We supply a large retail chain with small toys and settle prices with it every year. For next season it wants a toy robot figure, with head and arms, that drives along a line the child has drawn.

1. It follows a black felt-pen line, 4 to 10 mm wide, on white paper, through bends more open than 90 degrees. Set down on blank paper, it looks for a line by itself.
2. It keeps up at least 30 mm/s along the line until the cells are spent.
3. It runs on 3 V from cells sold in ordinary shops, draws 0.075 W on average and lasts 5 hours on one set. The cells can be reached only with a tool.
4. It fits a carton pocket 75 mm wide, 60 mm deep and 105 mm high, whatever way the arms point. It weighs no more than 60 g with cells.
5. It is for children from three years and must pass ISO 8124-1. Plan for pulls of 70 N upward on the head, 70 N outward on a hand and 50 N on whatever closes the cells in.
6. Children will lean on it and push it across the table. The drive must survive that with 25 N pressing down.
7. It stays upright on a slope of 10 degrees, facing any way.
8. The eyes glow while it is switched on. A child can turn the arms, and they stay where they are put.
9. It is used indoors, on tables and floors. Hair and dust must stay out of the drive.
10. We need 200,000 a year. This is a cheap product and the chain will ask for a lower price each year, so keep hand work low and tell us where it remains.

The designer's answer:

**What three volts and sixty grams allow**

The power figure sets the scale: 0.075 W at 3 V is 25 mA. One motor running takes about 10 mA, the eyes about 5 and the two infrared emitters about 3 each. The rest is for the control circuit.

Two AAA cells would last for days, but they weigh about 23 g. Four LR44 button cells weigh 8 g. I expect about 55 g with the LR44s, so AAA cells would bring the robot to 70 g and over the limit. One string of two LR44s holds 120 mAh, and 120 / 25 = 4.8 hours, just short. So I use two strings in parallel, 240 mAh. Each string returns through its own Schottky diode, so a flat or reversed string cannot load the other.

**Steering with two wheels and no steering gear**

One motor with a steered nose would need a second actuator. Two driven wheels, each with its own motor, drive and steer together. Two reflective sensors sit 13 mm apart, so the edges of a centred 10 mm line lie 1.5 mm inside the sensors' centres. When one sensor sees black, the motor on that side stops and the other swings the nose back. A comparator with hysteresis remembers the last turn, so on blank paper the robot circles round its stopped wheel and finds a line within about 32 mm of it.

Only one wheel drives at a time, so the robot advances at half the rim speed. The stopped wheel is the pivot and has to hold at once. A train of spur gears would need about three stages for a 32:1 reduction and would let the wheel roll on. A single-start worm with a 32-tooth wheel does it in one stage. Its lead angle is about 4 degrees (0.3 / 4.2), so friction above 0.07 locks it.

An ordinary iron-cored toy motor idles at around 100 mA, which these cells cannot feed for 5 hours. I take a coreless motor, 8 mm across and 12 mm long, with 5 mN·m/A and 90 ohm. I allow 0.35 mN·m of drag at each wheel. At 30 % gear efficiency that takes 0.35 / (32 × 0.3) / 5 = 7 mA, plus 3 mA idle. The drive is rated at 0.6 mN·m and stalls at 1.3. On fresh cells the rim runs at nearly 120 mm/s. At 2.3 V behind the diodes it runs at a little over 80, so the robot still makes about 40 mm/s.

**Packing the drive between the wheels**

The wheels are 20 mm across and their inner faces stand 31.6 mm apart. Two motors end to end across the robot, with 8 mm shafts, would need 40 mm. So they lie fore and aft, 11.2 mm either side of the middle, with the worms over the axles. The cells lie in line between the gearboxes, low down.

Each wheel has its own half axle of 1.5 mm steel with a 2.2 mm collar. The axles drop into open slots in the chassis, and the gearbox cover's legs close the slots from above. The same cover caps both motors and ties the posts that take their forward thrust. The drive then goes together from above, with two screws.

A 6 mm roller carries the nose, 20.4 mm ahead of the axles, and keeps the sensor shrouds 2.8 mm above the paper. It is acetal because the nose also slides sideways whenever the robot pivots.

**A shell that holds on to head and arms**

A one-piece bell would need the neck and arms glued or snapped in. I split the body across the robot into a front and a back half. Closing them traps a flange on the neck and a headed peg on each arm. The neck's smallest section is about 30 mm², so 70 N gives little over 2 MPa. The flange overlaps its ledge by 1.3 mm.

The arm is the harder case. 70 N at the hand, 18 mm from the peg's axis, bends a 7 mm peg cored to 2.9 mm: 1,270 N·mm / 32.7 mm³, plus the direct pull, is about 41 MPa. ABS yields at around 45. The peg is moulded in one with the arm, so no glued joint holds the arm on. A 7 × 1 O-ring, squeezed 0.2 mm under the peg's head, holds the pose.

The back shells are 1.0 mm thick and the front ones 1.3 mm, to keep the weight ahead of the axle.

**Pieces and processes**

At 200,000 a year the shells, chassis, cover, door, arms and hubs are injection-moulded ABS, coloured in the material, with 0.6 degrees of draft on most walls. The worm is acetal and its wheel PA6, a pair that runs quietly with a little grease. The eye windows are smoked SAN, dark until the LEDs behind them light. Tyres are compression-moulded natural rubber. Half axles and the roller's pin are headed from wire. The four cell contacts are one stamped part in 0.15 mm spring steel, used for both plus and minus.

I buy the motors, cells, optical parts, slide switch, trimmer, O-rings, the eye connector, eleven 2 mm thread-forming screws and the washer that keeps one of them captive.

**Wires and the order of building**

Three leads from the cells and four from the motors are soldered to the main board. The eye pair runs down the hollow neck to a keyed plug, with enough slack to hang 25 mm out of the hem.

The roller, contacts, shrouds and main board go into the chassis first, then the wheel sets and motors. The leads are soldered, the sensor balance is set over white paper, the gears are greased and the cover goes on. Head and body are built apart. The eye lead is plugged in, the body goes over the chassis, and four screws from below close it. The cells and their door come last. The door hooks in at the front and has one captive screw at the back. The same four screws open the robot for repair.

**Check against the brief**

1. Line following: the sensor spacing suits 4 to 10 mm lines. The search covers only a small circle, so the control circuit must widen it by changing the stopped wheel at times; it, the narrowest and widest lines and bends are to be tested.
2. Speed: about 40 mm/s at 2.3 V behind the diodes, met there by calculation. At 2 V it is down to about 30 mm/s with nothing to spare, so the end of the cells' life is to be tested. Alkaline cells sink to about 0.9 V each, where the robot would fall short, so the main board switches it off at 2.1 V behind the diodes, with about 34 mm/s left, and keeps it off until the slide switch is worked. The 5 hours must fit in before that.
3. Power: motor, eyes and emitters take about 21 of the 25 mA, so 0.075 W is met only if the control circuit keeps to 4; to be measured. 240 / 25 gives 9.6 hours nominal. Button cells give less under load, so the 5 hours are to be tested. Ordinary shops sell LR44s, and the door needs a screwdriver: both met.
4. Size: 66 × 50 × 92 mm in a pocket of 75 × 60 × 105, met with the arms in any position, as they reach only 22 mm from the shoulder. Mass: about 55 g against 60, an estimate too close to count as met; to be weighed with the strengthened parts.
5. Pulls: the neck has ample margin on paper, but the body's thin roof round it must be calculated too. The door reaches about 33 MPa with 50 N spread over it. Pulled at its middle alone it would see about 55, past yield, so it must be thickened from 1.6 to 2.4 mm, for about 34. The hand is the weak spot: besides the 41 MPa in the peg, I expect the shoulder seat to yield locally from about 35 N, so the 70 N are missed, though the peg should stay caught. The peg must grow to 8 mm, for about 27 MPa, with a larger O-ring, and the seat must be thickened to bear 70 N, by an amount still to be worked out. That pushes the pegs' heads inward, and the shell screws' tubes, only 0.6 mm away, must make room. All three are to be tested, as is the rest of ISO 8124-1.
6. Leaning and pushing: the worm locks, so the tyres must skid. With 12.5 N on a wheel and friction of 0.7, two nylon teeth share 18 N and see about 50 MPa, near their limit. A slip clutch would cure this but adds parts to both drives. Harder tyres with half the friction would halve the stress, so they must replace the rubber; a material that slips so early on a table and still grips paper has to be found by trial. A child leaning on one shoulder puts nearly all 25 N on one wheel. With the rubber that makes about 100 MPa, so the need is missed; with the harder tyres it brings back the 50 MPa. To be tested that way too; if the teeth fail, the slip clutch must go in.
7. Slope: I estimate the centre of mass 27.7 mm up and 4.8 mm ahead of the axle. On the wheels alone that tips backward at 9.8 degrees, narrowly short of 10, and turning both arms back costs about one degree more. So two skids moulded under the chassis, 15 mm behind the axles and 1 mm off the paper, catch it once it has rocked back 4 degrees. The centre of mass lies 19.8 mm ahead of them and 26.7 mm above, which is good for 36 degrees; less the 4, it stands over 30 backward. In other directions it stands about 20 degrees. Met by calculation.
8. Glowing eyes: met in the layout, with an LED behind each window. That the arms hold their pose isn't shown: their friction is to be tested, and the O-rings' squeeze set to suit.
9. Hair and dust: the cover closes the gears in, but the axles have no seals. To be tested; if any gets in, the hubs need a lip over the bearings.
10. Price: not costed, and open until tools and bought parts are quoted. The hand work that remains is mostly the nine soldered leads, the eleven screws, the stretching on of tyres and O-rings, the greasing, the cementing of visor, eye windows and arm covers, and the setting of the trimmer.

The model that follows doesn't yet have the stronger shoulders, the thicker door and the harder tyres. All three hold up its release; the switch-off and the wider search come with the final circuit.

design.py (build123d, millimetres) builds the pieces and their assembly, and ends with product, the parts list, where each made piece names the folder of its shop programs. Its other words: bodies: what moves as one, the first standing still; joins: how the copies of a body hold; joints: a tree, each at 0 in the pose drawn; holds_by: the pair that keeps a setting, or hand, or load; stops: copies that meet at the end of a range; couples: gears, screws, belts and cables; rolls: how it runs on the floor; cables: drawn only; order: each copy with the way it comes from, and how far; show: about six seconds of the product at work; along: threaded on before the wire is fixed; yearly: how many are made in a year; spec: the ratings, loads, sizes and flows of such a product; turn: leaves its place by turning; drives: what moves each axis. Part 1 of 2:

FILE: design.py
"""Line-following toy robot: two worm-driven wheels under a moulded bell, steered by two reflective sensors."""

import math
from functools import cache

from build123d import *


# The robot faces -y and +x is its left. Each half shell is drawn on the -y side of its seam; a back half is turned round.
WALL, BACK_WALL = 1.3, 1  # the lighter back keeps the weight ahead of the axle
DRAFT = 0.6
FIT, PLAY = 0.1, 0.15  # round an insert, and at a face that only locates
CEMENT, LEAD_IN = 0.03, 0.3  # under a cemented flange, and at the mouth of a seat
SIDES = (1, -1)

# Thread-forming screws
SCREW_D, SCREW_HEAD_D, SCREW_HEAD_H = 2, 3.8, 1.66
PILOT_D, CLEAR_D, BOSS_D, SINK_D, SINK_BOSS_D, TUBE_D = 1.6, 2.4, 4, 4.2, 6.2, 6.4

# Body: the poles (half width, half depth, z) of the bell's guide curve, and of its section as shares of width and depth
BELL = [(26.4, 24.9, 4), (28.5, 27, 12.6), (24, 19.5, 32), (22.8, 23.4, 60), (11, 10.1, 59.4), (2, 2, 59.5)]
BELL_SECTION = [(1, 0), (0.975, 1.2), (0.36, 1), (-0.36, 1), (-0.975, 1.2), (-1, 0)]
SKIRT_Z = 5
BULGE_Z, BULGE_X, BULGE_R, BULGE_ROOT, BULGE_BLEND = 10.6, 28.3, 13.4, 22, 3
LIPS, LIP_T, LIP_H = [(0.31, 0.46), (0.7, 0.8)], 0.9, 1  # spans along the guide curve
BODY_SCREW_X, BODY_SCREW_Z, BODY_BOSS_Y, BODY_SCREW_SEAT, SOCKET_H = 13, 38, 10, 8.5, 0.8
FRONT_FOOT, BACK_FOOT, FOOT_Z, FOOT_H = (21.3, 11.6), (15, 19), 8.3, 6.6  # chassis screws
FOOT_CORE = (21, 14.1)  # a second hole keeps the long front feet from sinking the skin

# The raised band that runs from the chest over the shoulders, and the neck's channel in it
BAND_H, CHEST_TOP, CHEST_WAIST, CHEST_TIP_Z, CHEST_TIP_R = 0.4, (8.2, 62), (6.6, 43), 28, 3.9
BACK_BAND_W, BACK_BAND_Z = 16.4, 46
CHANNEL_W, CHANNEL_Z, CHANNEL_DEPTH, BAND_EDGE = 7.4, 50.3, 1.2, 0.3

# Head and neck
HEAD_Z, HEAD = 76.3, (18.4, 19.3, 15.7)
VISOR_X, VISOR_Z, VISOR_T, FACE_T = 17.2, 11.1, 1.05, 2.1
VISOR_PEG_X, VISOR_PEG_D, VISOR_PEG_Y = 13.5, 1.6, 6
GOGGLE_X, GOGGLE_LOW, GOGGLE_HIGH, GOGGLE_NOTCH = 7.1, -3.9, 4.5, (1.2, 3.2)
EYE_X, EYE_D, EYE_FLANGE_D, EYE_FLANGE_T = 6.1, 5, 6.6, 1
HORN_AT, HORN_LEAN, HORN_D, HORN_H, HORN_BLEND = (9.4, 11.3), 32, 6.6, 3, 2
EAR_X, EAR_D, EAR_EDGE, EAR_STUD_D, EAR_STUD_H = 18.6, 10.8, 0.6, 5, 0.3
NECK_W, NECK_L, NECK_SEAT_Z, NECK_FLANGE_Z = 6.6, 6.8, 57.6, 56
NECK_STEP, NECK_FLANGE_T, NECK_BORE, NECK_ROOT_T = 0.9, 1.8, 2.6, 2.6
EYE_BOARD, EYE_BOARD_Y, HEAD_SCREW_SEAT = (22, 13), 11, 9
EYE_PAD_X, HEAD_LIPS = 9.4, [(0.13, 0.19)]  # the lips span shares of a turn

# Arms
SHOULDER_X, SHOULDER_Z, SHOULDER_TILT = 19.8, 45, 15  # the thrust face, and the rise of its axis
ARM_LIFT, ARM_CANT = 1.6, 5.5  # the arm splays on its peg, so that the hand passes the head
ARM_TOP, ARM_TOP_R, ARM_FLARE, ARM_L, ARM_END_W, ARM_CORNER = 4.3, 3.2, 27, 22.2, 13.2, 4.8
ARM_T, ARM_EDGE, ARM_RIM, ARM_COVER_T = 4.8, 2.8, 1, 1.1
ARM_POCKET_Y, ARM_POCKET_R, ARM_LEDGE, ARM_RIB = -5, 3, 0.6, 1.2  # the arm is solid round its peg, and hollow from here down
ARM_PINS, ARM_PIN_D, ARM_PIN_H, HAND_Y = (-12, -17.5), 1.4, 2, -18.5
PEG_D, PEG_COLLAR_D, PEG_HEAD_D, PEG_HEAD_T, PEG_PLAY, PEG_SEAT = 7, 8, 9, 2.2, 0.25, 2
PEG_CORE_D, PEG_CORE_Y = 2.8, -0.2
SEAT_W, SEAT_RIB_L, SEAT_RIB_T, SEAT_RIB_R = PEG_HEAD_D + 0.8, 8, (1, 1.5), 0.8  # the ring's flat seat, and the ribs over and under it
RING_CORD, RING_SQUEEZE = 1, 0.2  # an O-ring under the peg's head brakes the arm
PEG_L = PEG_SEAT + RING_CORD - RING_SQUEEZE
LEFT_SWING, RIGHT_SWING = 6, 17  # forward from hanging

# Wheels and front roller
AXLE_Y = 2.8
WHEEL_R, WHEEL_X, WHEEL_W, HUB_D = 10, 15.8, 5.6, 14.4
HUB_RIB, HUB_RIB_W, HUB_WEB_Z, TYRE_STRETCH = 0.5, 1.4, 3.8, 0.2
AXLE_D, AXLE_X, AXLE_PRESS = 1.5, 7.4, 0.015  # at pressed seats a knurl rolls the pin up to 1.7
COLLAR_D, COLLAR_X = 2.2, 13.75  # the half axle's outer journal; worm wheel and hub are pressed up to its two shoulders
AXLE_END, COLLAR_L = COLLAR_X - AXLE_X, WHEEL_X - COLLAR_X  # both ends are alike, so the axle goes in either way round
ROLLER_Y, ROLLER_D, ROLLER_W, FORK_X, FORK_T = -17.6, 6, 3.4, 1.9, 1.2
FORK_R = 1.7  # the least wall round the pin that fills
ROLLER_PIN_L, PIN_CHAMFER = 2 * (FORK_X + FORK_T), 0.2
PIN_HEAD_D, PIN_HEAD_T = 2.4, 0.5  # the roller's pin stops on its head

# Worm drives
MODULE, TEETH, PRESSURE_ANGLE, DEDENDUM, BACKLASH = 0.3, 32, 14.5, 1.4, 0.05  # the backlash comes off worm and wheel alike
MESH_ROOM = 0.05  # on the centre distance, for the nylon wheel's swell
GEAR_X, GEAR_W, GEAR_HUB_D, GATE_ROOM = 11.2, 2.4, 3.4, 0.7
WORM_D, WORM_L, WORM_HUB_L, WORM_PRESS, WORM_CORE_D, WORM_WEB = 4.2, 5.6, 2.3, 0.01, 1.4, 0.8
SPIGOT_D, SPIGOT_L = 2.8, 2.6  # the worm's far end runs free, and meets the cover or the back wall only when a wheel is forced
MOTOR_D, MOTOR_L, MOTOR_Y, MOTOR_NOSE_D, MOTOR_NOSE_L, SHAFT_D, SHAFT_L = 8, 12, -5.1, 3, 1.1, 1, 8
MOTOR_END = MOTOR_Y - MOTOR_L
POST_X, POST_W, POST_T, SADDLE_L = 11.7, 3, 1.5, 1.4  # saddle and end stop at each motor's tail
CAP_YS, CAP_RISE, CAP_PLAY = (MOTOR_Y - 1, MOTOR_END + 1), 2.5, 0.05  # the cover's two caps close cradle and saddle
PAD, PAD_R, PAD_Y, PAD_SQUEEZE = (5, 3.6, 1.5), 0.8, MOTOR_Y - MOTOR_L / 2, 0.5  # foam between the caps keeps the can from turning and rattling
GEAR_R = MODULE * TEETH / 2
LEAD = math.pi * MODULE
WORM_FLOOR = MOTOR_Y + SHAFT_L - AXLE_Y
MOTOR_Z = WHEEL_R + GEAR_R + WORM_D / 2 + MESH_ROOM

# Chassis, cover and cells
FLOOR_Z, PLATE_T, BAY_TOP, COVER_T, DOOR_T = 5.4, 1.2, 19.7, 2, 1.6
FLOOR_TOP = FLOOR_Z + PLATE_T
DECK_Z = MOTOR_Z + MOTOR_D / 2 + PAD[2] - PAD_SQUEEZE
CELL_D, CELL_H, CELL_Y, CELL_Z = 11.6, 5.4, 2.8, 12.55  # LR44 of IEC 60086, which may be as short as 5.0
PARTITION_T, STRIP_T, LEAF_RISE = 1.4, 0.15, 0.7
BAY_W, BAY_L = 12, PARTITION_T / 2 + 2 * CELL_H + 2 * LEAF_RISE  # from the middle of the partition
MARK_L, MARK_W, MARK_DEPTH = 3, 0.7, 0.25  # plus and minus signs in the bay's roof
BOX_X, BOX_FRONT, PIT_R, PIT_X, INNER_BEARING_X, LEG_W, CRADLE_LIP_Z = 15.4, -8.9, 5.45, 13.9, 8.9, 3.8, 13.8
COVER_SCREW, COVER_RIB, COVER_CORNER = (6.4, -1.4), (5.4, 1.4, 2), 3  # the rib's y, width and height
BOARD_FOOT = (17.5, -10.8)  # a foot of the cover holds the board down over the switch
NOSE_RIB_T, NOSE_RIB_H = 1, 2.7  # low enough to clear the solder joints under the board
DOOR_SCREW_Y, SINK_Z, RETAINER_D, RETAINER_T = 19.2, 7.1, 3.4, 0.3
SKID_AT, SKID_L, SKID_Z = (9.5, AXLE_Y + 15), 4, 1  # between the screws of door and body, and just off the paper
DOOR_RIB_X, DOOR_RIB_W, DOOR_RIB_H = 5.2, 1.1, 2.1  # in the two corners under the cells
HOOK_W, HOOK_NECK, HOOK_T, HOOK_L, HOOK_PLAY, HOOK_HEEL = 7.4, 1.6, 1.4, 1.4, 0.3, 1
CONTACT_W, CONTACT_Z, TAB_W, TAB_H, TAB_RIB, BARB, TAB_HOLE_D = 9, 7.6, 3.8, 4.4, 1, 0.1, 1.5
LEAF_W, LEAF_TIP_W, LEAF_ROOT, LEAF_ANGLE, LEAF_CREST, LEAF_BEND_R, LEAF_TIP, LEAF_GAP = 4.4, 2.2, 1.2, 6, 20, 0.8, 0.7, 0.4
LEAF_FREE = 10  # degrees that a leaf rises when the cells are out; the two of a string give 1.8 mm: 1.1 N on the tallest cells, 0.6 N on the shortest

# Sensors and main board
SENSOR_X, SENSOR_Y, SENSOR_PITCH, SHROUD_W, SHROUD_Z = 6.5, -17.3, 4.9, 5, 2.8
SHROUD_TOP, SHROUD_FLANGE_L, LAMP_D, LAMP_BORE, LAMP_FLANGE_D, LAMP_H, LEAD_PITCH, LEAD_HOLE_D = 7.6, 4, 3, 3.1, 3.8, 5.2, 2.54, 0.9
BOARD_Z, BOARD_T, BOARD_HOLE_D = 10.5, 1, 2.4
BOARD_BACK = -11.7  # in front of the cell bay
NOTCH_X, NOTCH_Y = (POST_X - POST_W / 2 - 0.3, POST_X + POST_W / 2 + 0.3), MOTOR_END + SADDLE_L + 0.4  # round each motor's post
BOARD_EDGE = [(5, -22.7), (NOTCH_X[0], -22.2), (NOTCH_X[0], NOTCH_Y), (NOTCH_X[1], NOTCH_Y), (NOTCH_X[1], -21), (16, -19.9), (18.4, -18.1),
              (18.4, -9.3), (7.7, -9.3), (7.7, BOARD_BACK)]  # left half
BOARD_PIN, BOARD_PIN_D = (-16.3, -11.2), 1.3
SWITCH_AT, SWITCH, SWITCH_PITCH, KNOB, KNOB_H, SWITCH_TRAVEL = (15.6, -13.5), (3.7, 8.6, 3.5), 2.5, 1.5, 4, 2
TRIMMER_AT, TRIMMER, TRIMMER_DIAL = (-16, -15.6), (3.6, 3.8, 0.7), (3, 0.5)  # Bourns TC33X, outboard of the motor so that a driver reaches it
WIRE_D, WIRE_PITCH, WIRE_HOLE_D = 0.6, 1.6, 0.6  # 32 AWG
CELL_PADS, MOTOR_PADS = (3.5, -12.8), (7.9, -21.2)
SOCKET, SOCKET_PIN_Y, SOCKET_OFFSET, SOCKET_PITCH, SOCKET_HOLE_D = (4.25, 3.2, 4.2), -12.9, -0.45, 1.25, 0.5  # Molex PicoBlade 53047-0210
SOCKET_WALL, PLUG_H, PLUG_GRIP, PLUG_KEY, PLUG_LOCK = 0.45, 4, 1.2, 0.5, 0.04  # its friction-locked plug, 51021-0200

SEAM = Plane.XZ
SHOULDER = Plane((SHOULDER_X, 0, SHOULDER_Z), (0, 1, 0), Vector(1, 0, 0).rotate(Axis.Y, -SHOULDER_TILT))
ON_PEG = Pos(0, 0, ARM_LIFT) * Rot(-ARM_CANT, 0, 0)  # an arm, seen from its shoulder
ON_FLOOR = (Align.CENTER, Align.CENTER, Align.MIN)
HANGING = (Align.CENTER, Align.CENTER, Align.MAX)


def both(x, y):
    """A place on the left, and its mirror image on the right."""
    return [(side * x, y) for side in SIDES]


def off_seam(shape):
    """The edges of a half shell that don't lie in its seam."""
    return [edge for edge in shape.edges() if edge.center().Y < -0.1]


def forward(outline, length=32, taper=DRAFT):
    """An outline drawn out toward the front from just behind the seam; it narrows by the taper."""
    with BuildPart() as prism:
        extrude(SEAM.offset(-0.3) * outline, amount=length, taper=taper)
    return prism.part


def tongue(width, length, low, high):
    """A drafted, round-nosed block that stands forward from the seam: the steps of the neck and their seats."""
    with BuildPart() as block:
        with BuildSketch(SEAM), Locations((0, (low + high) / 2)):
            Rectangle(width, high - low)
        extrude(amount=length, taper=DRAFT)
        fillet(block.faces().sort_by(Axis.Y)[0].edges().filter_by(Axis.Z), width / 2 - 0.2)
    return block.part


# ---------------------------------------------------------------- body

BODY_SCREWS = both(BODY_SCREW_X, BODY_SCREW_Z)


def bell_row(along, depth):
    """Half width, half depth and height at a share of the guide curve, at a depth under the skin."""
    guide = Edge.make_bezier(*BELL)
    way = guide.tangent_at(along)
    inward = Vector(-way.Z, (way.X + way.Y) / 2).normalized() * depth
    return guide.position_at(along) + Vector(inward.X, inward.X, inward.Y)


def bell_section(half_width, half_depth, z, past=0.0):
    """The front half of a level section, which may begin a little past the seam."""
    arc = Edge.make_bezier(*[(u * half_width, past - v * (half_depth + past), z) for u, v in BELL_SECTION])
    return Face(Wire([arc, Edge.make_line(arc @ 1, arc @ 0)]))


@cache
def bell(depth=0.0):
    """Half of the bell, at a depth under its skin."""
    with BuildPart() as half:
        loft([bell_section(*bell_row(k / 16, depth), past=0.3) for k in range(17)])
        split(bisect_by=SEAM)
    return half.part


@cache
def bulges(depth=0.0):
    """Halves of the two arches over the wheels, at a depth under their skin."""
    crown, radius = BULGE_X - depth, BULGE_R - depth
    with BuildPart() as arches:
        with BuildSketch(SEAM):
            with BuildLine():
                Bezier((crown, BULGE_Z), (crown - 0.3, BULGE_Z + 0.85 * radius), (crown - 1.2, BULGE_Z + radius), (BULGE_ROOT, BULGE_Z + radius))
                Polyline((BULGE_ROOT, BULGE_Z + radius), (BULGE_ROOT, BULGE_Z), (crown, BULGE_Z))
            make_face()
        revolve(axis=Axis((0, 0, BULGE_Z), (1, 0, 0)), revolution_arc=180)
        mirror(about=Plane.YZ)
    return arches.part


def seam_bands(row, spans, outer, inner, longer=0.0):
    """Strips along a shell's seam between two depths under its skin."""
    with BuildSketch() as bands:
        for start, end in spans:
            rows = [[row(along, depth) for along in (start - longer, (start + end) / 2, end + longer)] for depth in (outer, inner)]
            with BuildLine():
                arcs = [ThreePointArc([(p.X, p.Z) for p in places]) for places in rows]
                Line(arcs[0] @ 0, arcs[1] @ 0)
                Line(arcs[0] @ 1, arcs[1] @ 1)
            make_face()
        mirror(about=Plane.YZ)
    return bands.sketch


def lips(row, spans):
    """Lips that stand on a front half's rim and reach into the back half."""
    with BuildPart() as tongues:
        extrude(SEAM * seam_bands(row, spans, BACK_WALL + PLAY, BACK_WALL + PLAY + LIP_T), amount=LIP_H, dir=(0, 1, 0), taper=8)
    return tongues.part


def lip_roots(row, spans):
    return forward(seam_bands(row, spans, WALL / 2, BACK_WALL + PLAY + LIP_T + 0.05, 0.003), 16, -DRAFT)


def chest_outline():
    """The long tongue of the band on the chest."""
    tip = Vector(0, CHEST_TIP_Z + CHEST_TIP_R) + Vector(CHEST_TIP_R, 0).rotate(Axis.Z, -17)
    with BuildSketch() as outline:
        with BuildLine():
            nose = ThreePointArc((-tip.X, tip.Y), (0, CHEST_TIP_Z), tip)
            flank = TangentArc(tip, CHEST_WAIST, tangent=nose % 1)
            upper = TangentArc(CHEST_WAIST, CHEST_TOP, tangent=flank % 1)
            mirror([flank, upper], about=Plane.YZ)
            Line(*both(*CHEST_TOP))
        make_face()
    return outline.sketch


def round_ended(width, low):
    """An upright strip that ends in a half round."""
    with BuildSketch() as outline, Locations((0, low + 20)):
        SlotOverall(40, width, rotation=90)
    return outline.sketch


def body_outside(band):
    """The outside of a body half; the hem rises from the seam by the draft."""
    with BuildPart() as outside:
        add(bell())
        add(bulges())
        split(bisect_by=Plane.XY.offset(SKIRT_Z).rotated((-DRAFT, 0, 0)))
        fillet([edge for edge in off_seam(outside) if SKIRT_Z + 1 < edge.center().Z < BULGE_Z + BULGE_R], BULGE_BLEND)
        add(bell(-BAND_H) & forward(band))
        add(forward(round_ended(CHANNEL_W, CHANNEL_Z), 22, -DRAFT) - bell(CHANNEL_DEPTH - BAND_H), mode=Mode.SUBTRACT)
        fillet(off_seam(outside.faces().sort_by_distance((CHANNEL_W - 1, -2, CHEST_TOP[1]))[0]), BAND_EDGE)
    return outside.part


def shoulder_bearing():
    """The room for a peg and its collar; a chamfer and a ramp from the seam lead the friction ring onto its seat."""
    bore, seat = (PEG_D + PEG_PLAY) / 2, -PEG_SEAT
    with BuildPart() as bearing:
        with BuildSketch(Plane.XZ):
            Polygon((0, seat - 0.2), (bore + LEAD_IN + 0.2, seat - 0.2), (bore, seat + LEAD_IN), (bore, 0), (PEG_COLLAR_D / 2 + PLAY, 0),
                    (PEG_COLLAR_D / 2 + PLAY, ARM_LIFT), (0, ARM_LIFT), align=None)
        revolve(axis=Axis.Z)
        with BuildSketch(Plane.XZ):
            Polygon((-1.5, seat - 0.2), (1.5, seat - 0.2), (0, seat + LEAD_IN + 0.05), align=None)
        extrude(amount=PEG_HEAD_D / 2, both=True)
    return bearing.part


def seat_ribs(tube_d=0.0):
    """A rib over and under each shoulder's seat takes a pull at the hand; the lower runs on into the screw's boss or tube."""
    with BuildSketch() as outline:
        for side, thickness in zip(SIDES, SEAT_RIB_T):
            with Locations(Location((SHOULDER_X, SHOULDER_Z), SHOULDER_TILT)), Locations((WALL, side * (SEAT_W + thickness - FIT) / 2)):
                Rectangle(SEAT_RIB_L + WALL, thickness, align=(Align.MAX, Align.CENTER))
        if tube_d:
            with Locations(BODY_SCREWS[0]):
                Circle(tube_d / 2)
            fillet(outline.vertices().sort_by_distance(BODY_SCREWS[0])[:2], SEAT_RIB_R)
    with BuildPart() as ribs:
        add(forward(outline.sketch, 22, -DRAFT))
        mirror(about=Plane.YZ)
    return ribs.part


def body_room(wall, foot):
    """The room in a body half, with the neck's seat, the shoulder bearings and the feet for the chassis."""
    with BuildPart() as under_channel:  # the wall follows the channel up to a flat ceiling for the neck's flange
        add(bell(wall + CHANNEL_DEPTH - BAND_H))
        split(bisect_by=Plane.XY.offset(NECK_FLANGE_Z).rotated((DRAFT, 0, 0)), keep=Keep.BOTTOM)
    with BuildPart() as room:
        add(bell(wall))
        add(bulges(wall))
        add(forward(round_ended(CHANNEL_W + 2 * WALL, CHANNEL_Z - WALL), 22, -DRAFT) - under_channel.part, mode=Mode.SUBTRACT)
        add(tongue(NECK_W - 2 * NECK_STEP + 2 * FIT, NECK_L - NECK_STEP + FIT, NECK_FLANGE_Z - 2, NECK_SEAT_Z + 1))
        add(tongue(NECK_W + 2 * FIT, NECK_L + FIT, NECK_SEAT_Z, NECK_SEAT_Z + 3))
        with BuildSketch(SEAM):  # flat seats for the shoulders' friction rings
            with Locations(Location((SHOULDER_X, SHOULDER_Z), SHOULDER_TILT)), Locations((WALL, 0)):
                Rectangle(PEG_SEAT + WALL, SEAT_W, align=(Align.MAX, Align.CENTER))
            mirror(about=Plane.YZ)
        extrude(amount=14, taper=-DRAFT, mode=Mode.SUBTRACT)
        with BuildSketch(SEAM.offset(foot[1] - BOSS_D / 2)), Locations(both(foot[0], FOOT_Z + FOOT_H / 2 + CEMENT)):
            Rectangle(BOSS_D, FOOT_H)
        extrude(amount=10, taper=-DRAFT, mode=Mode.SUBTRACT)
        with Locations(SHOULDER, Rot(0, 0, 180) * SHOULDER.location):
            add(shoulder_bearing())
    return room.part


def foot_places(foot):
    """The mouths of two holes under a half's feet."""
    return [(x, y, FOOT_Z - 0.1) for x, y in both(foot[0], -foot[1])]


@cache
def body_front_outside():
    with BuildPart() as outside:
        add(body_outside(chest_outline()))
        add(lips(bell_row, LIPS))
    return outside.part


@cache
def body_front_room():
    with BuildPart() as room:
        add(body_room(WALL, FRONT_FOOT))
        add(lip_roots(bell_row, LIPS), mode=Mode.SUBTRACT)
        add(seat_ribs(), mode=Mode.SUBTRACT)
        with BuildSketch(SEAM), Locations(BODY_SCREWS):  # the back's tubes pass the lower ribs
            Circle(TUBE_D / 2 + LEAD_IN)
        extrude(amount=BODY_BOSS_Y + SOCKET_H + LEAD_IN, taper=DRAFT)
        with BuildSketch(SEAM.offset(BODY_BOSS_Y)), Locations(BODY_SCREWS):
            Circle(BOSS_D / 2)
        extrude(amount=12, taper=-DRAFT, mode=Mode.SUBTRACT)
        with BuildSketch(SEAM.offset(BODY_BOSS_Y)), Locations(BODY_SCREWS):
            Circle(PILOT_D / 2)
        extrude(amount=6.8, taper=DRAFT)
    return room.part


def make_body_front():
    with BuildPart() as shell:
        add(body_front_outside())
        add(body_front_room(), mode=Mode.SUBTRACT)
        with Locations(foot_places(FRONT_FOOT), foot_places(FOOT_CORE)):
            Cylinder(PILOT_D / 2, FOOT_H - 1, align=ON_FLOOR, mode=Mode.SUBTRACT)
    return shell.part


@cache
def body_back_outside():
    """The screws' tubes reach past the seam and socket over the bosses of the front half."""
    with BuildPart() as outside:
        add(body_outside(round_ended(BACK_BAND_W, BACK_BAND_Z)))
        with BuildSketch(SEAM), Locations(BODY_SCREWS):
            Circle(TUBE_D / 2)
        extrude(amount=-BODY_BOSS_Y - SOCKET_H, taper=DRAFT)
        with BuildSketch(SEAM.offset(-BODY_SCREW_SEAT)), Locations(BODY_SCREWS):
            Circle(SINK_D / 2)
        extrude(amount=32, taper=-DRAFT, mode=Mode.SUBTRACT)
    return outside.part


@cache
def body_back_room():
    with BuildPart() as room:
        add(body_room(BACK_WALL, BACK_FOOT))
        add(seat_ribs(TUBE_D), mode=Mode.SUBTRACT)
        for diameter, depth in ((BOSS_D + 2 * FIT, SOCKET_H), (CLEAR_D, 5)):
            with BuildSketch(SEAM.offset(-BODY_BOSS_Y - SOCKET_H)), Locations(BODY_SCREWS):
                Circle(diameter / 2)
            extrude(amount=depth)
        with BuildSketch(SEAM.offset(-BODY_BOSS_Y - SOCKET_H)), Locations(BODY_SCREWS):
            Circle(BOSS_D / 2 + FIT + LEAD_IN)
        extrude(amount=LEAD_IN + 0.1, taper=45)
    return room.part


def make_body_back():
    with BuildPart() as shell:
        add(body_back_outside())
        add(body_back_room(), mode=Mode.SUBTRACT)
        with Locations(foot_places(BACK_FOOT)):
            Cylinder(PILOT_D / 2, FOOT_H - 1, align=ON_FLOOR, mode=Mode.SUBTRACT)
    return shell.part


# ---------------------------------------------------------------- head, about its centre


@cache
def skull(depth=0.0):
    """Half of the head's ellipsoid, at a depth under its skin."""
    with BuildPart() as half:
        Sphere(1, arc_size1=0, align=None, rotation=(90, 0, 90))
        scale(by=tuple(radius - depth for radius in HEAD), about=(0, 0, 0))
    return half.part


def skull_row(along, depth):
    """A place on the head's seam, a share of a turn up from the left ear, at a depth under the skin."""
    return Vector((HEAD[0] - depth) * math.cos(along * math.tau), 0, (HEAD[2] - depth) * math.sin(along * math.tau))


def visor_cone(shift=0.0):
    """The cone from the head's centre through the visor's edge, moved forward by shift."""
    slopes = [edge / (HEAD[1] * math.sqrt(1 - (edge / radius) ** 2)) for edge, radius in ((VISOR_X, HEAD[0]), (VISOR_Z, HEAD[2]))]
    with BuildPart() as cone:
        for reach in (3, 22):
            with BuildSketch(SEAM.offset(reach + shift)):
                Ellipse(slopes[0] * reach, slopes[1] * reach)
        loft(ruled=True)
    return cone.part


def goggle(grow=0.0):
    """The surround of the eyes, drawn out through the face."""
    with BuildSketch() as outline:
        with BuildLine():
            Line((0, GOGGLE_LOW), (GOGGLE_X, GOGGLE_LOW))
            TangentArc((GOGGLE_X, GOGGLE_LOW), (GOGGLE_X, GOGGLE_HIGH), tangent=(1, 0))
            brow = Line((GOGGLE_X, GOGGLE_HIGH), (EYE_X - 1, GOGGLE_HIGH))
            TangentArc(brow @ 1, GOGGLE_NOTCH, tangent=brow % 1)
            Line(GOGGLE_NOTCH, (0, GOGGLE_NOTCH[1]))
            mirror(about=Plane.YZ)
        make_face()
        offset(amount=grow, kind=Kind.INTERSECTION)
    return forward(outline.sketch, taper=0)


@cache
def head_outside():
    """The outside of a head half, with its share of the horns, ears and neck."""
    with BuildPart() as knobs:
        with Locations(Pos(HORN_AT[0], 0, HORN_AT[1]) * Rot(0, HORN_LEAN, 0)):
            Cone(HORN_D / 2, 0.6, HORN_H, align=ON_FLOOR, rotation=(0, 0, 90))
        fillet(knobs.faces().sort_by(Axis.Z)[-1].edges(), 0.6)
        with BuildSketch(SEAM) as ear:  # its faces are slightly conical, for draft
            Polygon((EAR_X - 2, 0), (EAR_X + EAR_STUD_H + 0.1, 0), (EAR_X + EAR_STUD_H, EAR_STUD_D / 2 - EAR_STUD_H), (EAR_X + 0.1, EAR_STUD_D / 2),
                    (EAR_X, EAR_D / 2 - 0.1), (EAR_X - 2, EAR_D / 2), align=None)
            fillet(ear.vertices().sort_by(Axis.Y)[-2], EAR_EDGE)
        revolve(axis=Axis.X, revolution_arc=180)
        mirror(about=Plane.YZ)
        split(bisect_by=SEAM)
    with BuildPart() as outside:
        add(skull())
        add(knobs.part)
        fillet([edge for edge in off_seam(outside) if edge.geom_type == GeomType.BSPLINE and edge.center().Z > HORN_AT[1] and abs(edge.center().X) > HORN_D], HORN_BLEND)
        with Locations((0, 0, -HEAD_Z)):
            add(tongue(NECK_W, NECK_L, NECK_SEAT_Z, HEAD_Z - HEAD[2] + 3))
            add(tongue(NECK_W - 2 * NECK_STEP, NECK_L - NECK_STEP, NECK_FLANGE_Z - 0.5, NECK_SEAT_Z + 1))
            add(tongue(NECK_W + 1, NECK_L + 0.5, NECK_FLANGE_Z - PLAY - NECK_FLANGE_T, NECK_FLANGE_Z - PLAY))
    return outside.part


def head_room(wall):
    """The room in a head half, over a thick floor at the neck's root, and the wires' way down the neck."""
    with BuildPart() as room:
        add(skull(wall))
        split(bisect_by=Plane.XY.offset(NECK_ROOT_T - HEAD[2]).rotated((-DRAFT, 0, 0)))
        with Locations((0, 0, -HEAD_Z)):
            add(tongue(NECK_BORE, NECK_L - NECK_STEP - WALL, NECK_FLANGE_Z - 3, HEAD_Z - HEAD[2] + 4))
    return room.part


@cache
def head_front_outside():
    with BuildPart() as outside:
        add(head_outside())
        add(visor_cone() - skull(VISOR_T + CEMENT) - goggle(-0.01), mode=Mode.SUBTRACT)
        add(lips(skull_row, HEAD_LIPS))
    return outside.part


@cache
def head_front_room():
    with BuildPart() as room:
        add(head_room(WALL))
        add(lip_roots(skull_row, HEAD_LIPS), mode=Mode.SUBTRACT)
        add(visor_cone(-WALL) - skull(FACE_T), mode=Mode.SUBTRACT)
        with BuildSketch(SEAM.offset(EYE_BOARD_Y)):  # boss and rib in front of the eye board
            Circle(BOSS_D / 2)
            Rectangle(1, EYE_BOARD[1] + 2 * PLAY + 2)
        extrude(amount=8, taper=-DRAFT, mode=Mode.SUBTRACT)
        with BuildSketch(SEAM.offset(EYE_BOARD_Y)), GridLocations(0, EYE_BOARD[1] + 2 * PLAY + 1, 1, 2):  # its slot
            Rectangle(1, 1)
        extrude(amount=-BOARD_T, mode=Mode.SUBTRACT)
        with BuildSketch(SEAM.offset(EYE_BOARD_Y)):
            Circle(PILOT_D / 2)
        extrude(amount=5)
        with BuildSketch(SEAM.offset(2)):
            with Locations(both(EYE_X, 0)):
                Circle(EYE_D / 2 + FIT)
            with Locations(both(VISOR_PEG_X, 0)):
                Circle(VISOR_PEG_D / 2 + FIT)
        extrude(amount=20)
    return room.part


def make_head_front():
    with BuildPart() as shell:
        add(head_front_outside())
        add(head_front_room(), mode=Mode.SUBTRACT)
    return shell.part


@cache
def head_back_outside():
    """The screw's tube reaches past the seam and clamps the eye board."""
    with BuildPart() as outside:
        add(head_outside())
        with BuildSketch(SEAM):
            Circle(TUBE_D / 2)
        extrude(amount=BOARD_T - EYE_BOARD_Y, taper=DRAFT)
        with BuildSketch(SEAM.offset(-HEAD_SCREW_SEAT)):
            Circle(SINK_D / 2)
        extrude(amount=30, taper=-DRAFT, mode=Mode.SUBTRACT)
    return outside.part


@cache
def head_back_room():
    with BuildPart() as room:
        add(head_room(BACK_WALL))
        with BuildSketch(SEAM):
            Circle(TUBE_D / 2)
        extrude(amount=20, taper=-DRAFT, mode=Mode.SUBTRACT)
        with BuildSketch(SEAM.offset(-EYE_BOARD_Y)):
            Circle(CLEAR_D / 2)
        extrude(amount=5)
    return room.part


def make_head_back():
    with BuildPart() as shell:
        add(head_back_outside())
        add(head_back_room(), mode=Mode.SUBTRACT)
    return shell.part


@cache
def visor_room():
    """All that is taken from the head's skin to leave the visor and its two pegs."""
    with BuildPart() as behind:
        add(skull(VISOR_T))
        with BuildSketch(SEAM.offset(VISOR_PEG_Y)), Locations(both(VISOR_PEG_X, 0)):
            Circle(VISOR_PEG_D / 2 - 0.05)
        extrude(amount=8, taper=-DRAFT, mode=Mode.SUBTRACT)
    with BuildPart() as room:
        with BuildSketch(SEAM):
            Rectangle(2 * HEAD[0] + 2, 2 * HEAD[2] + 2)
        extrude(amount=HEAD[1] + 1)
        add(visor_cone(FIT), mode=Mode.SUBTRACT)
        add(behind.part)
        add(goggle(FIT))
    return room.part


def make_visor():
    with BuildPart() as visor:
        add(skull())
        add(visor_room(), mode=Mode.SUBTRACT)
    return visor.part


def eye_plug(diameter, depth):
    """A round plug on the left eye's axis, which ends at a depth under the skin."""
    with BuildPart() as plug:
        with BuildSketch(SEAM.offset(2)), Locations((EYE_X, 0)):
            Circle(diameter / 2)
        extrude(amount=20)
        add(skull(depth), mode=Mode.INTERSECT)
    return plug.part


@cache
def eye_window_outside():
    return eye_plug(EYE_D, 0.0) + eye_plug(EYE_FLANGE_D, FACE_T + CEMENT)


@cache
def eye_window_room():
    return skull(FACE_T + EYE_FLANGE_T) + eye_plug(LAMP_BORE, VISOR_T)


def make_eye_window():
    with BuildPart() as window:
        add(eye_window_outside())
        add(eye_window_room(), mode=Mode.SUBTRACT)
    return window.part


# ---------------------------------------------------------------- arms, about the shoulder


def arm_outline():
    centre = Vector(0, ARM_TOP - ARM_TOP_R)
    start = centre + Vector(ARM_TOP_R, 0).rotate(Axis.Z, ARM_FLARE)
    with BuildSketch() as outline:
        with BuildLine():
            cap = ThreePointArc(start, (0, ARM_TOP), (-start.X, start.Y))
            flank = TangentArc(cap @ 1, (-ARM_END_W / 2, -ARM_L), tangent=cap % 1)
            mirror(flank, about=Plane.YZ)
            Line(*both(-ARM_END_W / 2, -ARM_L))
        make_face()
        fillet(outline.vertices().group_by(Axis.Y)[0], ARM_CORNER)
    return outline.sketch


def arm_pocket(inset=0.0):
    """The opening in the arm's inner face, or an outline within it."""
    with BuildSketch() as pocket:
        add(arm_outline())
        offset(amount=-ARM_RIM)
        split(bisect_by=Plane.XZ.offset(-ARM_POCKET_Y), keep=Keep.TOP)
        fillet(pocket.vertices().group_by(Axis.Y)[-1], ARM_POCKET_R)
        if inset:
            offset(amount=-inset)
    return pocket.sketch


def arm_peg():
    """Shank, thrust collar and head, as they stand on the arm."""
    collar, shank, head, end = PEG_COLLAR_D / 2, PEG_D / 2, PEG_HEAD_D / 2, -PEG_L - PEG_HEAD_T
    with BuildPart() as peg:
        with BuildSketch(Plane.XZ) as section:
            Polygon((0, ARM_LIFT + 1), (shank, ARM_LIFT + 1), (shank, ARM_LIFT - 0.5), (collar, ARM_LIFT - 0.8), (collar, 0), (shank, 0), (shank, -PEG_L),
                    (head, -PEG_L), (head, end + 0.6), (head - LEAD_IN, end + 0.3), (1, end), (0, end), align=None)
            fillet(section.vertices().filter_by_position(Axis.X, shank - 0.01, shank + 0.01).filter_by_position(Axis.Y, end, 0.01), 0.1)
        revolve(axis=Axis.Z)
    return ON_PEG.inverse() * peg.part


def make_arm():
    """The peg is one with the arm, so that no glue carries a pull."""
    with BuildPart() as room:
        extrude(arm_pocket(ARM_LEDGE), amount=ARM_T - WALL, dir=(0, 0, 1), taper=1)
        fillet(room.edges().group_by(Axis.Z)[-1], ARM_EDGE - WALL)
        with BuildSketch(Plane.XY.offset(ARM_COVER_T)):  # a rib ties the pins' bosses to both ends
            Rectangle(ARM_RIB, ARM_L, align=(Align.CENTER, Align.MAX))
            with Locations([(0, y) for y in ARM_PINS]):
                Circle(ARM_PIN_D / 2 + 1)
                Circle(ARM_PIN_D / 2 + FIT, mode=Mode.SUBTRACT)
        extrude(amount=ARM_T, mode=Mode.SUBTRACT)
        extrude(arm_pocket(), amount=ARM_COVER_T, dir=(0, 0, 1))
    with BuildPart() as arm:
        extrude(arm_outline(), amount=ARM_T, dir=(0, 0, 1), taper=1)
        fillet(arm.edges().group_by(Axis.Z)[-1], ARM_EDGE)
        add(room.part, mode=Mode.SUBTRACT)
        add(arm_peg())
        with BuildSketch(Plane.XY.offset(ARM_T - WALL)), Locations((0, PEG_CORE_Y)):  # the peg is cored from its hidden end
            Circle(PEG_CORE_D / 2)
        extrude(amount=-ARM_T - ARM_LIFT - PEG_L - PEG_HEAD_T, taper=-DRAFT, mode=Mode.SUBTRACT)
    return arm.part


def make_arm_cover():
    with BuildPart() as cover:
        extrude(arm_pocket(FIT), amount=ARM_COVER_T, dir=(0, 0, 1))
        with Locations([(0, y, ARM_COVER_T) for y in ARM_PINS]):
            Cylinder(ARM_PIN_D / 2, ARM_PIN_H, align=ON_FLOOR)
        chamfer(cover.edges().group_by(Axis.Z)[-1], LEAD_IN)
    return cover.part


# ---------------------------------------------------------------- chassis

FEET = both(FRONT_FOOT[0], -FRONT_FOOT[1]) + both(*BACK_FOOT)
BAY_FRONT = CELL_Y - BAY_L
BOX_BACK = AXLE_Y + PIT_R + PLATE_T + 0.2
BAY_SIDE = BAY_W / 2 + PLATE_T
ROOF_Z, HOOK_TOP, ROLLER_TOP = BAY_TOP - PLATE_T, FLOOR_TOP + HOOK_T + HOOK_PLAY, ROLLER_D + 0.4
HOOK_BACK = BAY_FRONT - HOOK_PLAY
HOOK_SEAT = HOOK_BACK - HOOK_NECK - HOOK_PLAY  # the floor's edge, on which the hook lies
CONTACT_WALLS = [Location((0, CELL_Y + way * reach), 90 - 90 * way * facing) for way in SIDES for reach, facing in ((PARTITION_T / 2, 1), (BAY_L, -1))]


def floor_outline():
    """The inside of the skirt, with play."""
    front, back = bell_row(0.02, WALL + 0.2), bell_row(0.02, BACK_WALL + 0.2)
    with BuildSketch() as outline:
        add(bell_section(back.X, back.Y, 0))
        mirror(about=Plane.XZ, mode=Mode.REPLACE)
        add(bell_section(front.X, front.Y, 0))
    return outline.sketch


def lug_outline(grow=0.0):
    """The battery door's lug, round its screw."""
    with BuildSketch() as outline:
        SlotCenterPoint((0, DOOR_SCREW_Y - 2), (0, DOOR_SCREW_Y), SINK_BOSS_D + 2 * grow)
        split(bisect_by=Plane.XZ.offset(0.1 - CELL_Y - BAY_L), keep=Keep.BOTTOM)
    return outline.sketch


def hook_notch():
    """The way for the battery door's hook, under the bay's front wall."""
    with BuildPart() as notch:
        with BuildSketch(Plane.XY.offset(FLOOR_Z)), Locations((0, HOOK_SEAT)):
            Rectangle(HOOK_W + 0.5, BAY_FRONT + 0.2 - HOOK_SEAT, align=(Align.CENTER, Align.MIN))
        extrude(amount=HOOK_TOP - FLOOR_Z, taper=DRAFT)
    return notch.part


def foot_sinks():
    """Sinks for the heads of the chassis screws, open to the edge."""
    with BuildSketch() as sinks:
        for foot in FEET:
            SlotCenterPoint(Vector(foot) + Vector(foot).normalized() * 2, foot, SINK_D)
    return sinks.sketch


def nose_ribs():
    """They carry the roller and the door's hook past the shrouds' openings: back to the cell bay, and along the front edge to the posts."""
    floor, edge, lean = Plane.XY.offset(FLOOR_TOP), bell_row(0.02, WALL + 0.2), NOSE_RIB_H * math.tan(math.radians(DRAFT))
    notch, flank, side = HOOK_W / 2 + LEAD_IN, FORK_X + NOSE_RIB_T, POST_X - PLATE_T / 2
    bay, post, front = BAY_FRONT - PLATE_T / 2, MOTOR_END - POST_T / 2, -edge.Y - 1
    rim, flange = SENSOR_Y - (SENSOR_PITCH + SHROUD_W) / 2, SENSOR_Y + SHROUD_FLANGE_L / 2 + FIT
    half = [(FORK_X, rim), (FORK_X, HOOK_SEAT + FORK_X - notch), (notch, HOOK_SEAT), (notch, bay), (SENSOR_X, bay), (SENSOR_X, flange), (flank, flange),
            (flank, rim), (SENSOR_X, rim), (side, rim + PLATE_T), (side, post), (side + PLATE_T, post), (side + PLATE_T, front)]
    with BuildPart() as ribs:
        with BuildSketch(floor):
            Polygon([(-x, y) for x, y in half] + half[::-1], align=None)
        extrude(amount=NOSE_RIB_H, taper=DRAFT)
        loft([bell_section(edge.X, edge.Y, FLOOR_TOP), bell_section(edge.X - lean, edge.Y - lean, FLOOR_TOP + NOSE_RIB_H)], mode=Mode.INTERSECT)
        with BuildSketch(floor), Locations(both(SENSOR_X, SENSOR_Y)):
            SlotCenterToCenter(SENSOR_PITCH, SHROUD_W + 2 * FIT, rotation=90)
        extrude(amount=NOSE_RIB_H, taper=-DRAFT, mode=Mode.SUBTRACT)
    return ribs.part


def cradle(width):
    """A round-bottomed slot on the left motor's axis, open at the top."""
    with BuildSketch() as slot, Locations((GEAR_X, MOTOR_Z)):
        Circle(width / 2)
        Trapezoid(width, DECK_Z - MOTOR_Z + 0.1, 91, align=(Align.CENTER, Align.MIN))
    return slot.sketch


def axle_room():
    """The left half axle's two bearings, which chassis and cover share."""
    with BuildPart() as room:
        for diameter, start in ((AXLE_D, AXLE_X - 0.1), (COLLAR_D, GEAR_X)):
            with Locations(Plane((start, AXLE_Y, WHEEL_R), (0, 1, 0), (1, 0, 0))):
                Cylinder((diameter + PLAY) / 2, BOX_X + 1 - start, align=ON_FLOOR)
    return room.part

def make_chassis():
    floor, under, deck = Plane.XY.offset(FLOOR_TOP), Plane.XY.offset(FLOOR_Z), Plane.XY.offset(DECK_Z)
    axle = Plane((0, AXLE_Y, WHEEL_R), (0, 1, 0), (1, 0, 0))
    with BuildPart() as bay:  # room for two strings of two LR44 cells
        with BuildSketch(Plane.XY.offset(ROOF_Z)), Locations((0, CELL_Y)):
            Rectangle(BAY_W - 0.2, 2 * BAY_L)
        extrude(amount=FLOOR_Z - ROOF_Z, taper=-DRAFT)
        with BuildPart(mode=Mode.SUBTRACT):  # partition, notched for the door's ribs
            with BuildSketch(Plane.XY.offset(ROOF_Z)), Locations((0, CELL_Y)):
                Rectangle(2 * BAY_SIDE, PARTITION_T)
            extrude(amount=CONTACT_Z - ROOF_Z, taper=DRAFT)
            with Locations([(x, y, FLOOR_TOP) for x, y in both(BAY_SIDE, CELL_Y)]):
                Box(2 * (BAY_SIDE - DOOR_RIB_X + PLAY) + DOOR_RIB_W, 2 * PARTITION_T, DOOR_RIB_H + PLAY, align=ON_FLOOR, mode=Mode.SUBTRACT)
        with BuildSketch(Plane.XY.offset(ROOF_Z)), Locations((0, CELL_Y)):  # plus lies toward the partition
            with Locations([(0, way * reach) for way in SIDES for reach in (MARK_L + 1, BAY_L - MARK_L)]):
                Rectangle(MARK_L, MARK_W)
            with Locations([(0, way * (MARK_L + 1)) for way in SIDES]):
                Rectangle(MARK_W, MARK_L)
        extrude(amount=MARK_DEPTH)
        with BuildPart(mode=Mode.SUBTRACT):  # the cover's bosses fill two corners above the cells
            with Locations([(x, y, CELL_Z + 2) for x, y in both(*COVER_SCREW)]):
                Cylinder(BOSS_D / 2, ROOF_Z - CELL_Z, align=ON_FLOOR)
            with Locations((0, 0, CELL_Z)):
                Cylinder(CELL_D / 2 + 0.15, 20, rotation=(90, 0, 0), mode=Mode.SUBTRACT)

    with BuildPart() as chassis:
        extrude(under * floor_outline(), amount=PLATE_T, dir=(0, 0, 1))
        with BuildSketch(floor):  # raised pads for sunk screws
            with Locations(FEET):
                Circle(SINK_BOSS_D / 2 + 0.2)
            add(lug_outline(1.2))
            add(floor_outline(), mode=Mode.INTERSECT)
        extrude(amount=FOOT_Z - FLOOR_TOP, dir=(0, 0, 1))
        extrude(Plane.XY.offset(FOOT_Z) * lug_outline(1.2), amount=1, dir=(0, 0, 1))
        with BuildSketch(floor), Locations((0, CELL_Y)):  # cell bay
            RectangleRounded(2 * BAY_SIDE, 2 * (BAY_L + PLATE_T + 0.1), 1)
        extrude(amount=BAY_TOP - FLOOR_TOP, taper=DRAFT)
        with BuildSketch(floor), Locations((0, (BOX_FRONT + BOX_BACK) / 2)):  # gearboxes
            RectangleRounded(2 * BOX_X, BOX_BACK - BOX_FRONT, 1)
        extrude(amount=DECK_Z - FLOOR_TOP, taper=DRAFT)
        with BuildSketch(floor), Locations((0, BOX_FRONT)):  # their front wall runs on to the pads of the front screws
            Rectangle(2 * FRONT_FOOT[0] + BOSS_D, PLATE_T, align=(Align.CENTER, Align.MIN))
        extrude(amount=BOARD_Z + BOARD_T - FLOOR_TOP, taper=DRAFT)
        add(nose_ribs())
        with BuildSketch(floor), Locations(both(*SKID_AT)):  # skids catch the robot when it tips backward
            SlotOverall(SKID_L, PLATE_T, rotation=90)
        extrude(amount=SKID_Z - FLOOR_TOP, taper=DRAFT)
        with BuildSketch(floor):  # boss for the door's screw
            SlotCenterPoint((0, DOOR_SCREW_Y - 1.5), (0, DOOR_SCREW_Y), BOSS_D + 0.1)
        extrude(amount=FOOT_Z + FOOT_H - FLOOR_TOP, taper=DRAFT)
        with BuildSketch(floor), Locations((0, ROLLER_Y)):  # boss for the board, over the roller
            Rectangle(2 * FORK_X + 2, ROLLER_D + 1)
        extrude(amount=0.8)
        with Locations((0, ROLLER_Y, FLOOR_TOP)):
            Cone(BOSS_D / 2 + 0.1, BOSS_D / 2, BOARD_Z - FLOOR_TOP, align=ON_FLOOR)
        with Locations((*BOARD_PIN, FLOOR_TOP)):
            Cone(1.3, 1.2, BOARD_Z - FLOOR_TOP, align=ON_FLOOR)
        with Locations((*BOARD_PIN, BOARD_Z)):
            Cone(BOARD_PIN_D / 2, BOARD_PIN_D / 2 - 0.1, BOARD_T + 0.4, align=ON_FLOOR)

        with BuildPart():  # at each motor's tail a saddle, an end stop that the cover ties, and a keel that carries the board
            with BuildSketch(floor), Locations((POST_X, MOTOR_END - POST_T)):
                Rectangle(POST_W, POST_T + SADDLE_L, align=(Align.CENTER, Align.MIN))
            extrude(amount=CRADLE_LIP_Z - FLOOR_TOP, taper=DRAFT)
            extrude(SEAM.offset(-MOTOR_END + 0.2) * cradle(MOTOR_D), amount=SADDLE_L + 1, dir=(0, 1, 0), mode=Mode.SUBTRACT)
            with BuildSketch(floor), Locations((POST_X, MOTOR_END - POST_T)):
                Rectangle(POST_W, POST_T, align=(Align.CENTER, Align.MIN))
            stop = extrude(amount=DECK_Z + COVER_T - FLOOR_TOP, taper=DRAFT, mode=Mode.PRIVATE)
            add(stop.chamfer(LEAD_IN, None, stop.edges().group_by(Axis.Z)[-1]))
            with BuildSketch(floor), Locations((POST_X, MOTOR_END)):
                Rectangle(POST_T, BOX_FRONT + 0.5 - MOTOR_END, align=(Align.CENTER, Align.MIN))
            extrude(amount=BOARD_Z - FLOOR_TOP, taper=DRAFT)
            mirror(about=Plane.YZ)

        with BuildPart():  # the roller's fork, and sumps under the worm wheels
            with BuildSketch(Plane.YZ.offset(FORK_X)):
                with Locations((ROLLER_Y, ROLLER_D / 2)):
                    Circle(FORK_R)
                with Locations((ROLLER_Y, FLOOR_TOP - 0.5)):
                    Rectangle(2 * FORK_R + 1.6, 0.5)
                make_hull()
            extrude(amount=FORK_T)
            with BuildSketch(floor), Locations((0, ROLLER_Y)):
                Rectangle(ROLLER_PIN_L, 2 * ROLLER_D)
            extrude(amount=-FLOOR_TOP, taper=DRAFT, mode=Mode.INTERSECT)
            with Locations(axle.offset(GEAR_X)):
                Cylinder(PIT_R + 1, GEAR_W + 2.8)
            split(bisect_by=floor, keep=Keep.BOTTOM)
            mirror(about=Plane.YZ)

        with BuildPart(mode=Mode.SUBTRACT):  # the left gearbox, then its mirror image
            with BuildSketch(floor):
                with Locations((BAY_SIDE, MOTOR_Y + PLATE_T + 0.1)):
                    Rectangle(PIT_X - BAY_SIDE, AXLE_Y + PIT_R - MOTOR_Y - PLATE_T - 0.05, align=Align.MIN)
                with Locations((BAY_SIDE + 0.6, BOX_FRONT + PLATE_T + 0.1)):  # core under the motor
                    Rectangle(PIT_X - BAY_SIDE - 1.2, 1.5, align=Align.MIN)
            extrude(amount=DECK_Z - FLOOR_TOP, taper=-DRAFT)
            with BuildSketch(Plane.XY.offset(BAY_TOP)), Locations((0, CELL_Y)):  # the wires' channel, under the cover
                Rectangle(BAY_W - 0.4, 2 * BAY_L)
            extrude(amount=DECK_Z - BAY_TOP, taper=-DRAFT)
            with BuildSketch(deck), Locations(both(*COVER_SCREW)):
                Circle(BOSS_D / 2)
            extrude(amount=FLOOR_TOP - DECK_Z, taper=-DRAFT, mode=Mode.SUBTRACT)
            with BuildSketch(Plane.XY.offset(WHEEL_R)), Locations((INNER_BEARING_X, AXLE_Y - 1)):
                Rectangle(2.5, LEG_W + 2, align=(Align.MAX, Align.CENTER))
            extrude(amount=FLOOR_TOP - WHEEL_R, taper=-DRAFT, mode=Mode.SUBTRACT)
            with Locations(axle.offset(GEAR_X)):
                Cylinder(PIT_R, GEAR_W + 0.8)
            with BuildSketch(Plane.XY.offset(WHEEL_R)), Locations((PIT_X + 0.5, AXLE_Y)):  # notch for the cover's leg
                Rectangle(2.5, LEG_W + 2 * FIT)
            extrude(amount=DECK_Z - WHEEL_R, taper=-DRAFT)
            add(axle_room())
            with BuildSketch(SEAM.offset(-MOTOR_Y - 0.2)):  # the cradle's outer side is low, beside the tyre
                add(cradle(MOTOR_D))
                with Locations((GEAR_X, CRADLE_LIP_Z)):
                    Rectangle(MOTOR_D / 2 + 1, DECK_Z - CRADLE_LIP_Z + 0.1, align=Align.MIN)
            extrude(amount=MOTOR_Y - BOX_FRONT + 1)
            with BuildSketch(deck.offset(0.2)), Locations((GEAR_X, MOTOR_Y + FIT)):  # the wall that the motor's nose bears on
                Rectangle(MOTOR_D + 3, 0.5, align=(Align.CENTER, Align.MIN))
            extrude(amount=-MOTOR_D - 1.5, taper=-DRAFT, mode=Mode.SUBTRACT)
            extrude(SEAM.offset(-MOTOR_Y) * cradle(MOTOR_NOSE_D + 2 * FIT), amount=2, dir=(0, 1, 0))
            mirror(about=Plane.YZ)

        add(bay.part, mode=Mode.SUBTRACT)
        extrude(under * lug_outline(0.15), amount=FOOT_Z - FLOOR_Z, dir=(0, 0, 1), mode=Mode.SUBTRACT)
        add(hook_notch(), mode=Mode.SUBTRACT)
        with BuildSketch(Plane.XY.offset(ROLLER_TOP)), Locations((0, ROLLER_Y)):
            Rectangle(2 * FORK_X, ROLLER_D - 1)
        extrude(amount=-ROLLER_TOP, taper=-DRAFT, mode=Mode.SUBTRACT)
        extrude(under * foot_sinks(), amount=SINK_Z - FLOOR_Z, mode=Mode.SUBTRACT)
        with BuildSketch(under):  # openings in the floor
            with Locations(both(WHEEL_X + WHEEL_W / 2, AXLE_Y)):
                RectangleRounded(WHEEL_W + 0.7, 2 * WHEEL_R, 0.5)
            with Locations(both(SENSOR_X, SENSOR_Y)):
                SlotCenterToCenter(SENSOR_PITCH, SHROUD_W + 2 * FIT, rotation=90)
            with Locations(SWITCH_AT):
                RectangleRounded(KNOB + 1.4, KNOB + SWITCH_TRAVEL + 3, 0.8)
        extrude(amount=PLATE_T, mode=Mode.SUBTRACT)
        with BuildSketch(Plane.XY.offset(BAY_TOP)), Locations(CONTACT_WALLS):  # staggered ribs pinch each contact's tab
            with Locations(both((TAB_W + TAB_RIB) / 4, STRIP_T)):
                Rectangle((TAB_W - TAB_RIB) / 2, PLATE_T + STRIP_T, align=(Align.CENTER, Align.MAX))
            Rectangle(2 * TAB_RIB, TAB_RIB, align=(Align.CENTER, Align.MIN))
        extrude(amount=-PLATE_T, mode=Mode.SUBTRACT)
        with Locations([(*foot, FOOT_Z) for foot in FEET]):
            Cylinder(CLEAR_D / 2, PLATE_T, align=HANGING, mode=Mode.SUBTRACT)
        with Locations([(x, y, DECK_Z) for x, y in both(*COVER_SCREW)], (0, ROLLER_Y, BOARD_Z)):
            Cone(PILOT_D / 2 - 0.05, PILOT_D / 2, 4.7, align=HANGING, mode=Mode.SUBTRACT)
        with Locations((0, DOOR_SCREW_Y, FOOT_Z)):
            Cone(PILOT_D / 2, PILOT_D / 2 - 0.06, FOOT_H - 1.1, align=ON_FLOOR, mode=Mode.SUBTRACT)
            Cylinder(RETAINER_D / 2 + 0.1, RETAINER_T + FIT, align=ON_FLOOR, mode=Mode.SUBTRACT)
        with Locations((0, ROLLER_Y, ROLLER_D / 2)):
            Cylinder((AXLE_D - AXLE_PRESS) / 2, ROLLER_PIN_L, rotation=(0, 90, 0), mode=Mode.SUBTRACT)
        with Locations(Plane((ROLLER_PIN_L / 2, ROLLER_Y, ROLLER_D / 2), z_dir=(-1, 0, 0))):
            Cone(AXLE_D / 2 + PIN_CHAMFER, AXLE_D / 2 - 0.1, PIN_CHAMFER + 0.1, align=ON_FLOOR, mode=Mode.SUBTRACT)
    return chassis.part


def make_gearbox_cover():
    """Its legs close the axles' slots and so carry the robot; two arms cap the motors and tie the tops of their end stops."""
    top, deck, front = Plane.XY.offset(DECK_Z + COVER_T), Plane.XY.offset(DECK_Z), MOTOR_END - POST_T - 1
    with BuildPart() as left:
        with BuildSketch(Plane.XY.offset(MOTOR_Z + CAP_RISE)), Locations([(GEAR_X, y) for y in CAP_YS]):
            Rectangle(MOTOR_D - 0.3, PLATE_T)
        extrude(amount=DECK_Z - MOTOR_Z - CAP_RISE, taper=-DRAFT)
        with Locations((GEAR_X, PAD_Y, MOTOR_Z)):
            Cylinder(MOTOR_D / 2 + CAP_PLAY, MOTOR_L, rotation=(90, 0, 0), mode=Mode.SUBTRACT)
        with BuildSketch(deck), Locations((GEAR_X, AXLE_Y + (WORM_L + SPIGOT_L) / 2)):  # steady over the worm's spigot
            Rectangle(SPIGOT_D, PLATE_T)
        extrude(amount=MOTOR_Z + SPIGOT_D / 2 + PLAY - DECK_Z, taper=DRAFT)
        with BuildSketch(Plane.XY.offset(WHEEL_R)):
            with Locations((BAY_SIDE + 0.75, AXLE_Y)):
                Rectangle(1, LEG_W)
            with Locations((PIT_X + 0.6, AXLE_Y)):
                Rectangle(1.2, LEG_W)
        extrude(amount=DECK_Z - WHEEL_R, taper=-DRAFT)
        add(axle_room(), mode=Mode.SUBTRACT)
        with BuildSketch(top), Locations((GEAR_X, (COVER_RIB[0] + CAP_YS[1]) / 2)):
            SlotCenterToCenter(COVER_RIB[0] - CAP_YS[1] - 0.6, COVER_RIB[1], rotation=90)
        extrude(amount=COVER_RIB[2], taper=DRAFT)
    with BuildPart() as cover:
        with BuildSketch(top) as plate:
            half = [(BOX_X + 0.1, BOX_BACK), (BOX_X + 0.1, front), (BAY_SIDE, front), (BAY_SIDE, BOX_FRONT)]
            Polygon([(-x, y) for x, y in half] + half[::-1], align=None)
            fillet([corner for corner in plate.vertices().group_by(Axis.Y)[0] if abs(corner.X) > GEAR_X], COVER_CORNER)
            with Locations((BOARD_FOOT[0] + 0.8, BOARD_FOOT[1])):
                RectangleRounded(5, LEG_W, 0.5, align=(Align.MAX, Align.CENTER))
            with Locations((0, CELL_Y)):  # window for the plus tabs
                RectangleRounded(TAB_W + 1, PARTITION_T + 1.6, 0.5, mode=Mode.SUBTRACT)
            with Locations(both(POST_X, MOTOR_END - POST_T / 2)):
                Rectangle(POST_W - FIT, POST_T - 2 * FIT, mode=Mode.SUBTRACT)
            with Locations(both(*COVER_SCREW)):
                Circle(CLEAR_D / 2, mode=Mode.SUBTRACT)
        extrude(amount=-COVER_T)
        with BuildSketch(top), Locations((0, COVER_RIB[0])):
            SlotOverall(2 * BOX_X - 0.4, COVER_RIB[1])
        extrude(amount=COVER_RIB[2], taper=DRAFT)
        with BuildSketch(deck), Locations(BOARD_FOOT):
            Rectangle(PLATE_T + 0.2, LEG_W - 1)
        extrude(amount=BOARD_Z + BOARD_T + CAP_PLAY - DECK_Z, taper=DRAFT)
        add(left.part)
        mirror(left.part, about=Plane.YZ)
    return cover.part


def make_motor_pad():
    with BuildPart() as pad:
        with BuildSketch():
            RectangleRounded(*PAD[:2], PAD_R)
        extrude(amount=PAD[2])
    return pad.part


def make_battery_door():
    under = FLOOR_TOP - DOOR_T
    with BuildPart() as door:
        with BuildSketch(Plane.XY.offset(under)):
            with Locations((0, CELL_Y)):
                Rectangle(BAY_W - 0.3, 2 * BAY_L - 0.1)
            with Locations((0, HOOK_BACK - HOOK_NECK)):
                Rectangle(HOOK_W, HOOK_NECK + 1, align=(Align.CENTER, Align.MIN))
            add(lug_outline())
        extrude(amount=DOOR_T, dir=(0, 0, 1))
        with Locations((0, HOOK_BACK, FLOOR_TOP)):  # the hook lies on the chassis floor
            Box(HOOK_W, HOOK_BACK - HOOK_SEAT + HOOK_L, HOOK_T, align=(Align.CENTER, Align.MAX, Align.MIN))
        chamfer(door.edges().group_by(Axis.Y)[0].filter_by(Axis.Z), HOOK_L)  # its corners pass between the nose's ribs
        chamfer(door.edges().group_by(Axis.Y)[0].sort_by(Axis.Z)[0], LEAD_IN)
        chamfer(door.edges().group_by(Axis.Z)[-1].sort_by(Axis.Y)[-1], HOOK_HEEL)  # its heel passes under the first cell
        with BuildSketch(Plane.XY.offset(FLOOR_TOP)), Locations(both(DOOR_RIB_X, CELL_Y)):
            SlotOverall(2 * BAY_L - 2, DOOR_RIB_W, rotation=90)
        extrude(amount=DOOR_RIB_H, taper=DRAFT)
        with Locations((0, DOOR_SCREW_Y, under)):
            Cylinder(SINK_BOSS_D / 2, FOOT_Z - under, align=ON_FLOOR)
            Cylinder(SINK_D / 2, SINK_Z - under, align=ON_FLOOR, mode=Mode.SUBTRACT)
            Hole(CLEAR_D / 2)
    return door.part


def make_sensor_shroud():
    """Two tubes, for emitter and detector, and a wall between them that rises to just under the board."""
    with BuildPart() as shroud:
        with BuildSketch(Plane.XY.offset(FLOOR_TOP)):
            SlotCenterToCenter(SENSOR_PITCH, SHROUD_W, rotation=90)
        extrude(amount=SHROUD_Z - FLOOR_TOP, taper=DRAFT)
        with BuildSketch(Plane.XY.offset(FLOOR_TOP)):
            SlotCenterToCenter(SENSOR_PITCH, SHROUD_W, rotation=90)
            RectangleRounded(SHROUD_W + 2, SHROUD_FLANGE_L, 0.5)
        extrude(amount=SHROUD_TOP - FLOOR_TOP)
        with Locations((0, 0, SHROUD_TOP)):
            Box(SHROUD_W, SENSOR_PITCH - LAMP_FLANGE_D - 0.1, BOARD_Z - PLAY - SHROUD_TOP, align=ON_FLOOR)
        with BuildSketch(Plane.XY.offset(SHROUD_Z)), GridLocations(0, SENSOR_PITCH, 1, 2):
            Circle(LAMP_BORE / 2 - 0.02)
        extrude(amount=SHROUD_TOP - SHROUD_Z, taper=-DRAFT, mode=Mode.SUBTRACT)
    return shroud.part
